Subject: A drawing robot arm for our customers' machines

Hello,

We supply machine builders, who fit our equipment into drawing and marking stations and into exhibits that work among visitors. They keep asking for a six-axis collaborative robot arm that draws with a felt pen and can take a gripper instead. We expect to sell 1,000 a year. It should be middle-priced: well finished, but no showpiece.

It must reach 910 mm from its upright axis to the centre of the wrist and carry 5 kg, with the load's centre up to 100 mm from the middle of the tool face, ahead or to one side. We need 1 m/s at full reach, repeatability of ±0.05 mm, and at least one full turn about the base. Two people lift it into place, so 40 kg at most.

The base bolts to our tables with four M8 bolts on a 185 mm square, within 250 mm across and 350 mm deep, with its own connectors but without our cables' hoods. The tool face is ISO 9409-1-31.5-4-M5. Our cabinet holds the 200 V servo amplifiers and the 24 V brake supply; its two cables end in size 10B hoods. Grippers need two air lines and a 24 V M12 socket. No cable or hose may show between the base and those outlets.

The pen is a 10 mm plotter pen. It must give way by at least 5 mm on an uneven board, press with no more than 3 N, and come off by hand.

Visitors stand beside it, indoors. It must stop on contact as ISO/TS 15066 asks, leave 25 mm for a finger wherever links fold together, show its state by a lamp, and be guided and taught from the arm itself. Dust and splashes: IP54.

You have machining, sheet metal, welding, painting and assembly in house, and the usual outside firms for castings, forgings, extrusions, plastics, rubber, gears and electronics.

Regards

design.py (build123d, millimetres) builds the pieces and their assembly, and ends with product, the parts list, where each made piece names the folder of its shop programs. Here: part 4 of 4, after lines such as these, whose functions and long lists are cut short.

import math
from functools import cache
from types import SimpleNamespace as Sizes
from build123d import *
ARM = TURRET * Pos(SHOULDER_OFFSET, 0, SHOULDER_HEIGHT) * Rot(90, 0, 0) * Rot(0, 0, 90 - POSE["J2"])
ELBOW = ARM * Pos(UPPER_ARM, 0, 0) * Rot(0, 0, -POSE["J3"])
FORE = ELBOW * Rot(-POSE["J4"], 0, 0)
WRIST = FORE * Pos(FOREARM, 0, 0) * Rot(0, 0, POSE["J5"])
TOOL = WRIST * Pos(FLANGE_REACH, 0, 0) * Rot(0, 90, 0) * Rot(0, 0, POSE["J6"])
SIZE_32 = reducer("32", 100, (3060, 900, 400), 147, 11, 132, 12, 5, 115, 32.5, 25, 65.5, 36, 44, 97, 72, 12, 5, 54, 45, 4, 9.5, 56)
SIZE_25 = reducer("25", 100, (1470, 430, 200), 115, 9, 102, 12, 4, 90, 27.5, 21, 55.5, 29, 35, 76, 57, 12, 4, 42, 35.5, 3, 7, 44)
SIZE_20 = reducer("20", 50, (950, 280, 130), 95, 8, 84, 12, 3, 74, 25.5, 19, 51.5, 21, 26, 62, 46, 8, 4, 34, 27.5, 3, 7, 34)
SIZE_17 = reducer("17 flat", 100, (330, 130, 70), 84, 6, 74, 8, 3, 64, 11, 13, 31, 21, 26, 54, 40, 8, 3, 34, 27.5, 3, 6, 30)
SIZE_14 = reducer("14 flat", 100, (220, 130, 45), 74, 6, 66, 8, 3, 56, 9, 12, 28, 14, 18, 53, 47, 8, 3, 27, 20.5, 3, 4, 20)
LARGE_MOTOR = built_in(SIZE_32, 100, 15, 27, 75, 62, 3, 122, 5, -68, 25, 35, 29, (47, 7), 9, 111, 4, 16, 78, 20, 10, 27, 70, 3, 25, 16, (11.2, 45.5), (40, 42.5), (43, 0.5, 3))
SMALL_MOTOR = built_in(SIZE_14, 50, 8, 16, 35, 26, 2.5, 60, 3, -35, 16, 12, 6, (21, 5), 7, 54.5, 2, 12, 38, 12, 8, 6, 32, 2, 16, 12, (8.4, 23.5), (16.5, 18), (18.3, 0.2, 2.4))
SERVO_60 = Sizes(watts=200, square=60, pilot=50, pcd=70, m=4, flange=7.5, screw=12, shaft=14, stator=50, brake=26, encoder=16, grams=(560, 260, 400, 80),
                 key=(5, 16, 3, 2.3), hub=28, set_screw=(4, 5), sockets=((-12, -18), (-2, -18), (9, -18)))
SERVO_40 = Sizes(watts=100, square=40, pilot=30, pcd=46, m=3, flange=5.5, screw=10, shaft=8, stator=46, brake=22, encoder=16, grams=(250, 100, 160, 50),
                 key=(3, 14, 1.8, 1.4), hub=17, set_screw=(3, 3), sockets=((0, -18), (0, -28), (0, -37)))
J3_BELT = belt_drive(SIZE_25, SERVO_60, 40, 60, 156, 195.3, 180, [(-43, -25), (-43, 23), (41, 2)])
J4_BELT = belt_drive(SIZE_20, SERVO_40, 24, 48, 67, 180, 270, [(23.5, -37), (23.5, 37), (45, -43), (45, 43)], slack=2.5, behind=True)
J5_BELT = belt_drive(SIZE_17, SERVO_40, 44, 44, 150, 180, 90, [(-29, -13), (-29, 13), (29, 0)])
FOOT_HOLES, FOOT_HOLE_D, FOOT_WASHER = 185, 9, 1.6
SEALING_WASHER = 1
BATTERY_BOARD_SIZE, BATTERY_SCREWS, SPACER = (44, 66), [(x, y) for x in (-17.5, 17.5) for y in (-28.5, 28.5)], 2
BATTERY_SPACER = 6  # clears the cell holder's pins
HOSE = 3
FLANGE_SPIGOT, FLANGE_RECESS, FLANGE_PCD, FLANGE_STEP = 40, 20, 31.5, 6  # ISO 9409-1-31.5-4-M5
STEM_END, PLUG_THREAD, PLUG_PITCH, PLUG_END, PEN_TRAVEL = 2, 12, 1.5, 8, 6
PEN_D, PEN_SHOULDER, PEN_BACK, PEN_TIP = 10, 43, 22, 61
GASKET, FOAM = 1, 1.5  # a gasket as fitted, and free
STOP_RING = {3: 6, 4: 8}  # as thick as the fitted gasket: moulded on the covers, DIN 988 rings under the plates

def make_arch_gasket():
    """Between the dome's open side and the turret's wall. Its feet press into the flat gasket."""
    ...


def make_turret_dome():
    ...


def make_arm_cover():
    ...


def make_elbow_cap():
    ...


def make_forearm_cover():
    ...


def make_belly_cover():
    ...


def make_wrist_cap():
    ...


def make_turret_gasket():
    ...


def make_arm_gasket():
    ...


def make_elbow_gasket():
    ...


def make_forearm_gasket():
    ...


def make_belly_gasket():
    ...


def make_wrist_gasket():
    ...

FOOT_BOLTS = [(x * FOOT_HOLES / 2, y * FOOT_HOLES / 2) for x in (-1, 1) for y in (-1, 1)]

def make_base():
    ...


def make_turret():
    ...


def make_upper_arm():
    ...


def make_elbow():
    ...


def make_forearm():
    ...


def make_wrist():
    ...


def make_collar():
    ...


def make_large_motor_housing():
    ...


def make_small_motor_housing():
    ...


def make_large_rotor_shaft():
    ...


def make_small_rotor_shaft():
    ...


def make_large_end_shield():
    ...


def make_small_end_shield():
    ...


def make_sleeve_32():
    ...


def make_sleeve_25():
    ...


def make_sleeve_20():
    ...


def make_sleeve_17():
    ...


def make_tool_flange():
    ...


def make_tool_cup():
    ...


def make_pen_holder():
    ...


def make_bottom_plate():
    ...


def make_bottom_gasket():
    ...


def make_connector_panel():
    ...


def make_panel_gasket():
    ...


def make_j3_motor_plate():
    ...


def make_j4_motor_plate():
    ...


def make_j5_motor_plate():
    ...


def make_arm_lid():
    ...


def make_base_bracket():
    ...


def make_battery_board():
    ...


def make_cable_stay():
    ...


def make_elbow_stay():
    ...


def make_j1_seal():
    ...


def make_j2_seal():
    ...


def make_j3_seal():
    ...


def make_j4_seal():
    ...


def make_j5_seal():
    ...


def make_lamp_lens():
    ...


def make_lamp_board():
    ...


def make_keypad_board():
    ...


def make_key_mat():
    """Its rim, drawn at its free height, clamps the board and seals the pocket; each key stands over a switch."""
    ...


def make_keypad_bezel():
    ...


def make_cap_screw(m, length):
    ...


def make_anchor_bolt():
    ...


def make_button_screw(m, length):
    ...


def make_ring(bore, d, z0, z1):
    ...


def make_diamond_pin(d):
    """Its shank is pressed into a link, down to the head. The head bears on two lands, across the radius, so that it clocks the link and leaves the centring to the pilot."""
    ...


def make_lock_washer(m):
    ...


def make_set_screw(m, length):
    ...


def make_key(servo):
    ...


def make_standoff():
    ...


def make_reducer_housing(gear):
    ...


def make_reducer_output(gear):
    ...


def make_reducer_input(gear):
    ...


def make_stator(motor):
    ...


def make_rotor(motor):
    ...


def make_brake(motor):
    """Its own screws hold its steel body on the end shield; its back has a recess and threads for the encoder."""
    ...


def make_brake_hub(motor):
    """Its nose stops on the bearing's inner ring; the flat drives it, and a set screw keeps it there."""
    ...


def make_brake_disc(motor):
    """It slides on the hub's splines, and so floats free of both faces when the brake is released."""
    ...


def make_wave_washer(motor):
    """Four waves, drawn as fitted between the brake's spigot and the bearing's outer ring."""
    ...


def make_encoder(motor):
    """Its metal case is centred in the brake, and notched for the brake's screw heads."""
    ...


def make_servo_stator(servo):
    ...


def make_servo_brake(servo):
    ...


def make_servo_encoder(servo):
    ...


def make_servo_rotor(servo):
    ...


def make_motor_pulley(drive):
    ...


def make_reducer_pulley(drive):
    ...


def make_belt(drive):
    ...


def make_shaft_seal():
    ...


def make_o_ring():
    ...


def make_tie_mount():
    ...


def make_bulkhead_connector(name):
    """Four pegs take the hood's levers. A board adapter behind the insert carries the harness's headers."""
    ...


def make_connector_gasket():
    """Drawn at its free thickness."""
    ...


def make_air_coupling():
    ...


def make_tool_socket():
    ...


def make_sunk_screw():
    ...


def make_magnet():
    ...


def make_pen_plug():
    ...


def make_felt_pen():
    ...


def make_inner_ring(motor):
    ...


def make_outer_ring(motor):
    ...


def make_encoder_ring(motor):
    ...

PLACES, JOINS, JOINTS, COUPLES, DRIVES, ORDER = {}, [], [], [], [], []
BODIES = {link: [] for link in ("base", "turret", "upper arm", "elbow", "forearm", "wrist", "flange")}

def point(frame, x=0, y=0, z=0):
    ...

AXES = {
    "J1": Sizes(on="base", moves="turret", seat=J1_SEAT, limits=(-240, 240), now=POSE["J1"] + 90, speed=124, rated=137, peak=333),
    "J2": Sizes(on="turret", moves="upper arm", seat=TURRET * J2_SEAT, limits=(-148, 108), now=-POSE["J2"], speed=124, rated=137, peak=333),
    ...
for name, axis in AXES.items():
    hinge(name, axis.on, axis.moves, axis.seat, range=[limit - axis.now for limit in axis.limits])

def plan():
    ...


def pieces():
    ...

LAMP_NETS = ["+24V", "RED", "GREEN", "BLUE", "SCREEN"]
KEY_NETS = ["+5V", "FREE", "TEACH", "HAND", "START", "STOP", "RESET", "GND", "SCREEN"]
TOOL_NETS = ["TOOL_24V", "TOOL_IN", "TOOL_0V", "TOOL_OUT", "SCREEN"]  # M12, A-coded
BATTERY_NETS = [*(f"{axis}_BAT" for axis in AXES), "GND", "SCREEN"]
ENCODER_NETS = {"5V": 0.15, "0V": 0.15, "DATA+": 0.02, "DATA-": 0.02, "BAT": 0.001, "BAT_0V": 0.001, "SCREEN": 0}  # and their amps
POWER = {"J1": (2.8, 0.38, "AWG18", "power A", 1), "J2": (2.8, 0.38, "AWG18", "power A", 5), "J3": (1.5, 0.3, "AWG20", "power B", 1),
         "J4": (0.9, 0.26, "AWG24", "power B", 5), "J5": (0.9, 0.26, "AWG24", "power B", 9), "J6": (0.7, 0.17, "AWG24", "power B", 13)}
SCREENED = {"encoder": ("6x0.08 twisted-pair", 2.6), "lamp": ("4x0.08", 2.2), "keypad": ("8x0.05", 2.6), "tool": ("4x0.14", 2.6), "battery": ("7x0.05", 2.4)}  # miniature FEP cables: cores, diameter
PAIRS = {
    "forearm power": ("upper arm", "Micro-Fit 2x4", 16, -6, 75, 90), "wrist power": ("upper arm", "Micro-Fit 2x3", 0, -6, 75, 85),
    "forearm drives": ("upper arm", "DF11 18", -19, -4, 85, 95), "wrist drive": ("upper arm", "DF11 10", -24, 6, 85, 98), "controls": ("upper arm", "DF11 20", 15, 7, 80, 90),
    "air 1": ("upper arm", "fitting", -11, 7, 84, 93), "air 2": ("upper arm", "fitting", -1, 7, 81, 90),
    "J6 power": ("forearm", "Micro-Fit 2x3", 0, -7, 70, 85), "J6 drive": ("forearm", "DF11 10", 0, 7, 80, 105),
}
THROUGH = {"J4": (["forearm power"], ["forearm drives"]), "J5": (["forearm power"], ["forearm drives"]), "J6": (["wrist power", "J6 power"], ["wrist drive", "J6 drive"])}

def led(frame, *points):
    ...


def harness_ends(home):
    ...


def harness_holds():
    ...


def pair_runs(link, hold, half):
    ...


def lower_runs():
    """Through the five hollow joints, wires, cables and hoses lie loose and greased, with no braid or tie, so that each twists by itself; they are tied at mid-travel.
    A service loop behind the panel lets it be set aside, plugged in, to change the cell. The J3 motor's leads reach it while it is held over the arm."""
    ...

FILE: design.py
def upper_runs():
    """From J3 the harness runs on down the axis into the elbow's cap, turns there by three quarters, and comes back along J4. The hoses leave it before J4."""
    return [
        *pair_runs("upper arm", "knee", "plug"),
        ["knee", 67, "arm tip"],
        ["arm tip", 160, *led(ARM, (360, 34, 112), (400, 24, 113), (424, 22, 122), (436, 21, 116)), "lamp"],
        ["arm tip", 350, *led(ARM, (345, 22, 114), (372, 8, 128), (398, 2, 127), (410, 0, 102)), *led(ELBOW, (0, 4, 40), (6, 18, -16), (-18, 16, -54)), "elbow"],
        ["elbow", 120, *led(ELBOW, (-62, -14, -14), (-58, -30, 22)), "elbow earth"],
        *[["elbow", 185, *led(ELBOW, (-56, 1.6 * y, -26), (-30, 3.4 * y, -12), (30, 2.6 * y, -14), (60, 1.2 * y, -26)), f"air out {k}"] for k, y in ((1, 10), (2, -10))],
        ["elbow", 300, *led(ELBOW, (-56, -8, -22), (-30, -12, 2), (30, -6, 2), (88, 0, 0), (155, 0, 0)), "forearm"],
        *[["forearm", length, *led(FORE, (222 + k, -20, -12), (205 + 2 * k, -42, -27), (183 + 2 * k, -48, -41)), f"J4 {end}"] for end, length, k in (("motor", 120, 0), ("brake", 122, 5), ("encoder", 130, 10))],
        *[["forearm", length, *led(FORE, (224, -22, 4), (240, -46, z)), f"J5 {end}"] for end, length, z in (("motor", 108, 34), ("brake", 108, 26), ("encoder", 103, 16))],
        ["forearm", 78, *led(FORE, (224, 16, 4), (232, 32, 20)), "keypad"],
        ["forearm", 135, *led(FORE, (219, 0, 10), (194, 4, 34), (164, 22, 30)), "tool"],
        ["forearm", 128, *led(FORE, (222, 14, 10), (202, 36, 36), (198, 42, 56)), "forearm earth"],
        *pair_runs("forearm", "forearm", "socket"),
    ]


def wrist_runs():
    return [
        *pair_runs("forearm", "bridge", "plug"),
        ["bridge", 56, "forearm tip"],
        ["forearm tip", 235, *led(FORE, (376, -38, 80), (394, -26, 85), (408, -8, 89), (416, 0, 76)), *led(WRIST, (0, 0, 36), (-8, 16, 20), (-26, 18, 23)), "wrist"],
        ["wrist", 34, "wrist earth"],
        *[["wrist", length, *led(WRIST, by), f"J6 {end}"] for end, length, by in (("motor", 70, (-10, -22, 6)), ("brake", 80, (-6, -17, 0)), ("encoder", 51, (-16, -20, 17)))],
    ]


def harnesses():
    runs = {"Lower harness": lower_runs(), "Upper harness": upper_runs(), "Wrist harness": wrist_runs()}
    home = {stop: name for name in runs for run in runs[name] for stop in (run["via"] if isinstance(run, dict) else run) if isinstance(stop, str)}
    wires, cables, taken = {name: [] for name in runs}, {name: [] for name in runs}, dict.fromkeys(PAIRS, 0)

    def legs(start, pairs, end):
        """One leg in each harness on the way; they meet at the next free pin of each pair."""
        stops = [start]
        for pair in pairs:
            taken[pair] += 1
            stops += [f"{pair} {half}.{taken[pair]}" for half in ("socket", "plug")]
        return zip(stops[::2], stops[1::2] + [end])

    def wire(net, start, pairs, end, *kind):
        for a, b in legs(start, pairs, end):
            wires[home[a.split(".")[0]]].append([net, a, b, *kind])

    def screened(kind, nets, plug, first, pairs, end):
        """One cable in each harness on the way. nets: each with its amps; the last is the screen."""
        cores, (size, d) = {}, SCREENED[kind]
        colours = ["brown", "white", "blue", "black", "grey", "pink", "violet", "orange"][:len(nets) - 1] + ["drain"]
        for i, ((net, amps), colour) in enumerate(zip(nets.items(), colours)):
            for pins in legs(f"{plug}.{first + i}", pairs, f"{end}.{i + 1}"):
                (start, a), (stop, b) = (pin.split(".") for pin in pins)
                cores.setdefault((start, stop), []).append([net, a, b, colour, amps * (colour != "drain")])
        for (start, stop), listed in cores.items():
            cables[home[start]].append({"kind": f"{size} screened robot cable, FEP jacket 600 V", "d": d, "from": start, "to": stop, "cores": listed})

    # Every link has an earth screw of its own, besides the earth wire of each motor.
    for start, links in (("power A.9", {"panel": [], "base": [], "turret": []}), ("power A.10", {"upper arm": [], "elbow": ["wrist power"], "forearm": [], "wrist": ["J6 power"]})):
        for link, pairs in links.items():
            wire("PE", start, pairs, f"{link} earth.1", "AWG18 green-yellow PTFE flex 600 V")
            start = f"{link} earth.1"
    for k, (axis, (amps, brake_amps, size, plug, pin)) in enumerate(POWER.items()):
        power, low = THROUGH.get(axis, ([], []))
        for i, (net, colour) in enumerate((("U", "red"), ("V", "white"), ("W", "black"))):
            wire(f"{axis}_{net}", f"{plug}.{pin + i}", power, f"{axis} motor.{i + 1}", f"{size} {colour} PTFE flex 600 V", amps)
        wire("PE", f"{plug}.{pin + 3}", power, f"{axis} motor.4", f"{size} green-yellow PTFE flex 600 V")
        for i, (net, colour) in enumerate((("BRAKE+", "yellow"), ("BRAKE-", "blue")), 1):
            wire(f"{axis}_{net}", f"brakes.{2 * k + i}", low, f"{axis} brake.{i}", f"AWG26 {colour} PTFE flex 600 V", brake_amps)
        screened("encoder", {f"{axis}_{net}": load for net, load in ENCODER_NETS.items()}, f"encoders {'AB'[k // 3]}", k % 3 * len(ENCODER_NETS) + 1, low, f"{axis} encoder")
    screened("battery", dict.fromkeys(BATTERY_NETS, 0.001), "backup", 1, [], "battery")
    pin = 1
    for end, nets, amps in (("lamp", LAMP_NETS, 0.04), ("keypad", KEY_NETS, 0.01), ("tool", TOOL_NETS, 0.9)):
        screened(end, dict.fromkeys(nets, amps), "signals", pin, ["controls"], end)
        pin += len(nets)
    for k in (1, 2):
        for start, end in ((f"air in {k}", f"air {k} socket"), (f"air {k} plug", f"air out {k}")):
            cables[home[start]].append({"kind": f"PU hose {HOSE}x2", "d": HOSE, "from": start, "to": end})
    ends, holds = harness_ends(home), harness_holds()
    return [{"name": name, "after": after, "ends": {n: end for n, end in ends.items() if home[n] == name}, "holds": {n: hold for n, hold in holds.items() if home[n] == name},
             "runs": runs[name], "wires": wires[name], "cables": cables[name]} for name, after in zip(runs, ("Earth screw-3", "@flange", "@flange"))]


STROKES = [  # J1 to J6, seconds
    ((-5.5, -10, -21, 10, 0, 0), 0.5),
    ((3.5, 13, -9, 8, 7, 15), 0.5),
    ((2, 8.5, -34.5, 21.5, 7, -15), 0.5),
    ((-25, 40, -20, -40, 75, 120), 0.9),
    ((-116, 8.5, -34.5, -165.5, 7, 200), 1.1),
    ((-119.5, 13, -9, -152, 7, 185), 0.5),
    ((-110.5, -10, -21, -154, 0, 200), 0.5),
    ((-58, 35, -15, -72, 125, 100), 0.9),
    ((0, 0, 0, 0, 0, 0), 1),
]
SHOW = [{"move": dict(zip(AXES, angles)), "seconds": seconds} for angles, seconds in STROKES]


def placed(name, piece):
    return [place * piece for place in PLACES[name]]


if __name__ == "__main__":
    plan()
    assembly = Compound(children=[
        *placed("Base", make_base()),  # Base
        *placed("Reducer 32 housing", make_reducer_housing(SIZE_32)),  # Reducer 32 housing
        *placed("Reducer 32 output", make_reducer_output(SIZE_32)),  # Reducer 32 output
        *placed("Reducer 32 input shaft", make_reducer_input(SIZE_32)),  # Reducer 32 input shaft
        *placed("Diamond pin 5", make_diamond_pin(5)),  # Diamond pin 5
        *placed("Large rotor shaft", make_large_rotor_shaft()),  # Large rotor shaft
        *placed("Screw M4x25", make_cap_screw(4, 25)),  # Screw M4x25
        *placed("Large motor rotor", make_rotor(LARGE_MOTOR)),  # Large motor rotor
        *placed("Large motor housing", make_large_motor_housing()),  # Large motor housing
        *placed("Large motor stator", make_stator(LARGE_MOTOR)),  # Large motor stator
        *placed("Large bearing inner ring", make_inner_ring(LARGE_MOTOR)),  # Large bearing inner ring
        *placed("Large bearing outer ring", make_outer_ring(LARGE_MOTOR)),  # Large bearing outer ring
        *placed("Large end shield", make_large_end_shield()),  # Large end shield
        *placed("Screw M4x16", make_cap_screw(4, 16)),  # Screw M4x16
        *placed("Large brake", make_brake(LARGE_MOTOR)),  # Large brake
        *placed("Large brake disc", make_brake_disc(LARGE_MOTOR)),  # Large brake disc
        *placed("Large brake hub", make_brake_hub(LARGE_MOTOR)),  # Large brake hub
        *placed("Large wave washer", make_wave_washer(LARGE_MOTOR)),  # Large wave washer
        *placed("Large encoder ring", make_encoder_ring(LARGE_MOTOR)),  # Large encoder ring
        *placed("Large encoder reader", make_encoder(LARGE_MOTOR)),  # Large encoder reader
        *placed("Screw M3x25", make_cap_screw(3, 25)),  # Screw M3x25
        *placed("Screw M5x25", make_cap_screw(5, 25)),  # Screw M5x25
        *placed("Collar", make_collar()),  # Collar
        *placed("Screw M4x20", make_cap_screw(4, 20)),  # Screw M4x20
        *placed("J1 seal", make_j1_seal()),  # J1 seal
        *placed("Turret", make_turret()),  # Turret
        *placed("Screw M5x16", make_cap_screw(5, 16)),  # Screw M5x16
        *placed("Cable sleeve 32", make_sleeve_32()),  # Cable sleeve 32
        *placed("Screw M3x6", make_cap_screw(3, 6)),  # Screw M3x6
        *placed("Bonding lock washer", make_lock_washer(3)),  # Bonding lock washer
        *placed("Bonding screw", make_cap_screw(3, 6)),  # Bonding screw
        *placed("Cable stay", make_cable_stay()),  # Cable stay
        *placed("J2 seal", make_j2_seal()),  # J2 seal
        *placed("Upper arm", make_upper_arm()),  # Upper arm
        *placed("Tie mount", make_tie_mount()),  # Tie mount
        *placed("Screw M3x8", make_cap_screw(3, 8)),  # Screw M3x8
        *placed("Base bracket", make_base_bracket()),  # Base bracket
        *placed("Battery spacer", make_ring(2.7, 5, 0, BATTERY_SPACER)),  # Battery spacer
        *placed("Battery board", make_battery_board()),  # Battery board
        *placed("Screw M2.5x10", make_cap_screw(2.5, 10)),  # Screw M2.5x10
        *placed("Sealing washer", make_ring(3.1, 6.6, 0, SEALING_WASHER)),  # Sealing washer
        *placed("Button screw M3x10", make_button_screw(3, 10)),  # Button screw M3x10
        *placed("Button screw M3x8", make_button_screw(3, 8)),  # Button screw M3x8
        *placed("Connector panel", make_connector_panel()),  # Connector panel
        *placed("Connector gasket", make_connector_gasket()),  # Connector gasket
        *placed("Motor connector", make_bulkhead_connector("Motor connector")),  # Motor connector
        *placed("Signal connector", make_bulkhead_connector("Signal connector")),  # Signal connector
        *placed("Air coupling", make_air_coupling()),  # Air coupling
        *placed("Earth lock washer", make_lock_washer(4)),  # Earth lock washer
        *placed("Earth screw", make_cap_screw(4, 6)),  # Earth screw
        *placed("Panel gasket", make_panel_gasket()),  # Panel gasket
        *placed("Stop ring M4", make_ring(4.1, STOP_RING[4], 0, GASKET)),  # Stop ring M4
        *placed("Screw M4x12", make_cap_screw(4, 12)),  # Screw M4x12
        *placed("Reducer 25 housing", make_reducer_housing(SIZE_25)),  # Reducer 25 housing
        *placed("Reducer 25 output", make_reducer_output(SIZE_25)),  # Reducer 25 output
        *placed("Reducer 25 input shaft", make_reducer_input(SIZE_25)),  # Reducer 25 input shaft
        *placed("Diamond pin 4", make_diamond_pin(4)),  # Diamond pin 4
        *placed("Reducer pulley 60", make_reducer_pulley(J3_BELT)),  # Reducer pulley 60
        *placed("Servo 200 W stator", make_servo_stator(SERVO_60)),  # Servo 200 W stator
        *placed("Servo 200 W brake", make_servo_brake(SERVO_60)),  # Servo 200 W brake
        *placed("Servo 200 W encoder", make_servo_encoder(SERVO_60)),  # Servo 200 W encoder
        *placed("Servo 200 W rotor", make_servo_rotor(SERVO_60)),  # Servo 200 W rotor
        *placed("J3 motor plate", make_j3_motor_plate()),  # J3 motor plate
        *placed("Motor pulley 40", make_motor_pulley(J3_BELT)),  # Motor pulley 40
        *placed("Key 5x5x16", make_key(SERVO_60)),  # Key 5x5x16
        *placed("Set screw M4x5", make_set_screw(4, 5)),  # Set screw M4x5
        *placed("J3 belt", make_belt(J3_BELT)),  # J3 belt
        *placed("Washer M4", make_ring(4.3, 9, 0, 0.8)),  # Washer M4
        *placed("Board spacer", make_ring(2.7, 5, 0, SPACER)),  # Board spacer
        *placed("Lamp board", make_lamp_board()),  # Lamp board
        *placed("Screw M2.5x8", make_cap_screw(2.5, 8)),  # Screw M2.5x8
        *placed("Lamp lens", make_lamp_lens()),  # Lamp lens
        *placed("Elbow", make_elbow()),  # Elbow
        *placed("J3 seal", make_j3_seal()),  # J3 seal
        *placed("Screw M4x14", make_cap_screw(4, 14)),  # Screw M4x14
        *placed("Cable sleeve 25", make_sleeve_25()),  # Cable sleeve 25
        *placed("Forearm", make_forearm()),  # Forearm
        *placed("Reducer 20 housing", make_reducer_housing(SIZE_20)),  # Reducer 20 housing
        *placed("Reducer 20 output", make_reducer_output(SIZE_20)),  # Reducer 20 output
        *placed("Reducer 20 input shaft", make_reducer_input(SIZE_20)),  # Reducer 20 input shaft
        *placed("Reducer pulley 48", make_reducer_pulley(J4_BELT)),  # Reducer pulley 48
        *placed("Screw M3x16", make_cap_screw(3, 16)),  # Screw M3x16
        *placed("Servo 100 W stator", make_servo_stator(SERVO_40)),  # Servo 100 W stator
        *placed("Servo 100 W brake", make_servo_brake(SERVO_40)),  # Servo 100 W brake
        *placed("Servo 100 W encoder", make_servo_encoder(SERVO_40)),  # Servo 100 W encoder
        *placed("Servo 100 W rotor", make_servo_rotor(SERVO_40)),  # Servo 100 W rotor
        *placed("J4 motor plate", make_j4_motor_plate()),  # J4 motor plate
        *placed("Screw M3x10", make_cap_screw(3, 10)),  # Screw M3x10
        *placed("Motor pulley 24", make_motor_pulley(J4_BELT)),  # Motor pulley 24
        *placed("Key 3x3x14", make_key(SERVO_40)),  # Key 3x3x14
        *placed("Set screw M3x3", make_set_screw(3, 3)),  # Set screw M3x3
        *placed("Screw M4x6", make_cap_screw(4, 6)),  # Screw M4x6
        *placed("Standoff", make_standoff()),  # Standoff
        *placed("J4 belt", make_belt(J4_BELT)),  # J4 belt
        *placed("J4 seal", make_j4_seal()),  # J4 seal
        *placed("Reducer 17 flat housing", make_reducer_housing(SIZE_17)),  # Reducer 17 flat housing
        *placed("Reducer 17 flat output", make_reducer_output(SIZE_17)),  # Reducer 17 flat output
        *placed("Reducer 17 flat input shaft", make_reducer_input(SIZE_17)),  # Reducer 17 flat input shaft
        *placed("Diamond pin 3", make_diamond_pin(3)),  # Diamond pin 3
        *placed("Screw M3x12", make_cap_screw(3, 12)),  # Screw M3x12
        *placed("J5 motor plate", make_j5_motor_plate()),  # J5 motor plate
        *placed("Reducer pulley 44", make_reducer_pulley(J5_BELT)),  # Reducer pulley 44
        *placed("Motor pulley 44", make_motor_pulley(J5_BELT)),  # Motor pulley 44
        *placed("J5 belt", make_belt(J5_BELT)),  # J5 belt
        *placed("Keypad board", make_keypad_board()),  # Keypad board
        *placed("Key mat", make_key_mat()),  # Key mat
        *placed("Keypad bezel", make_keypad_bezel()),  # Keypad bezel
        *placed("Tool socket", make_tool_socket()),  # Tool socket
        *placed("Cable sleeve 20", make_sleeve_20()),  # Cable sleeve 20
        *placed("Elbow stay", make_elbow_stay()),  # Elbow stay
        *placed("Wrist", make_wrist()),  # Wrist
        *placed("J5 seal", make_j5_seal()),  # J5 seal

        *placed("Cable sleeve 17", make_sleeve_17()),  # Cable sleeve 17
        *placed("Reducer 14 flat housing", make_reducer_housing(SIZE_14)),  # Reducer 14 flat housing
        *placed("Reducer 14 flat output", make_reducer_output(SIZE_14)),  # Reducer 14 flat output
        *placed("Reducer 14 flat input shaft", make_reducer_input(SIZE_14)),  # Reducer 14 flat input shaft
        *placed("Small rotor shaft", make_small_rotor_shaft()),  # Small rotor shaft
        *placed("Small motor rotor", make_rotor(SMALL_MOTOR)),  # Small motor rotor
        *placed("Small motor housing", make_small_motor_housing()),  # Small motor housing
        *placed("Small motor stator", make_stator(SMALL_MOTOR)),  # Small motor stator
        *placed("Small bearing inner ring", make_inner_ring(SMALL_MOTOR)),  # Small bearing inner ring
        *placed("Small bearing outer ring", make_outer_ring(SMALL_MOTOR)),  # Small bearing outer ring
        *placed("Small end shield", make_small_end_shield()),  # Small end shield
        *placed("Screw M2x12", make_cap_screw(2, 12)),  # Screw M2x12
        *placed("Small brake", make_brake(SMALL_MOTOR)),  # Small brake
        *placed("Small brake disc", make_brake_disc(SMALL_MOTOR)),  # Small brake disc
        *placed("Small brake hub", make_brake_hub(SMALL_MOTOR)),  # Small brake hub
        *placed("Small wave washer", make_wave_washer(SMALL_MOTOR)),  # Small wave washer
        *placed("Set screw M2x3", make_set_screw(2, 3)),  # Set screw M2x3
        *placed("Small encoder ring", make_encoder_ring(SMALL_MOTOR)),  # Small encoder ring
        *placed("Small encoder reader", make_encoder(SMALL_MOTOR)),  # Small encoder reader
        *placed("Screw M2x16", make_cap_screw(2, 16)),  # Screw M2x16
        *placed("J6 seal", make_shaft_seal()),  # J6 seal
        *placed("Flange O-ring", make_o_ring()),  # Flange O-ring
        *placed("Tool flange", make_tool_flange()),  # Tool flange
        *placed("Dowel 5x12", make_ring(0, 5, 0, 12)),  # Dowel 5x12
        *placed("Bottom gasket", make_bottom_gasket()),  # Bottom gasket
        *placed("Bottom plate", make_bottom_plate()),  # Bottom plate
        *placed("Button screw M4x8", make_button_screw(4, 8)),  # Button screw M4x8
        *placed("Arch gasket", make_arch_gasket()),  # Arch gasket
        *placed("Turret dome", make_turret_dome()),  # Turret dome
        *placed("Turret gasket", make_turret_gasket()),  # Turret gasket
        *placed("Screw M4x10", make_cap_screw(4, 10)),  # Screw M4x10
        *placed("Arm lid", make_arm_lid()),  # Arm lid
        *placed("Screw M5x12", make_cap_screw(5, 12)),  # Screw M5x12
        *placed("Upper arm cover", make_arm_cover()),  # Upper arm cover
        *placed("Arm gasket", make_arm_gasket()),  # Arm gasket
        *placed("Elbow cap", make_elbow_cap()),  # Elbow cap
        *placed("Elbow gasket", make_elbow_gasket()),  # Elbow gasket
        *placed("Forearm cover", make_forearm_cover()),  # Forearm cover
        *placed("Forearm gasket", make_forearm_gasket()),  # Forearm gasket
        *placed("Belly cover", make_belly_cover()),  # Belly cover
        *placed("Belly gasket", make_belly_gasket()),  # Belly gasket
        *placed("Wrist cap", make_wrist_cap()),  # Wrist cap
        *placed("Wrist gasket", make_wrist_gasket()),  # Wrist gasket
        *placed("Washer M8", make_ring(8.4, 16, 0, FOOT_WASHER)),  # Washer M8
        *placed("Anchor bolt", make_anchor_bolt()),  # Anchor bolt
        *placed("Tool cup", make_tool_cup()),  # Tool cup
        *placed("Magnet", make_magnet()),  # Magnet
        *placed("Counter magnet", make_magnet()),  # Counter magnet
        *placed("Sunk screw", make_sunk_screw()),  # Sunk screw
        *placed("Pen holder", make_pen_holder()),  # Pen holder
        *placed("Felt pen", make_felt_pen()),  # Felt pen
        *placed("Pen spring", make_ring(8, 9, 0, PEN_BACK - PLUG_END)),  # Pen spring
        *placed("Pen plug", make_pen_plug()),  # Pen plug
    ])

    product = {
        "name": "Six-axis collaborative robot arm with a drawing pen",
        "yearly": 1000,
        "pieces": pieces(),
        "bodies": BODIES,
        "joins": JOINS,
        "joints": JOINTS,
        "stops": [{"joint": "pen", "at": 0, "between": ["Felt pen-1", "Pen holder-1"]}, {"joint": "pen", "at": -PEN_TRAVEL, "between": ["Felt pen-1", "Pen plug-1"]}],
        "springs": [{"copy": "Pen spring-1", "from": ["flange", point(TOOL, z=PLUG_END)], "to": ["pen", point(TOOL, z=PEN_BACK)]}],
        "couples": COUPLES,
        "drives": DRIVES,
        "tools": [{"on": "Tool flange-1", "at": point(TOOL), "payload_kg": 5}],
        "harnesses": harnesses(),
        "order": ORDER,
        "show": SHOW,
        "stands": False,
        "mounted": ["Base-1", *(f"Anchor bolt-{k + 1}" for k in range(len(FOOT_BOLTS)))],  # their threads go into the table
        "spec": {"grams": 36800, "ip": 54, "mates": [["Tool flange-1", f"PCD {FLANGE_PCD}"], ["Base-1", f"holes {FOOT_HOLES}"]]},
    }
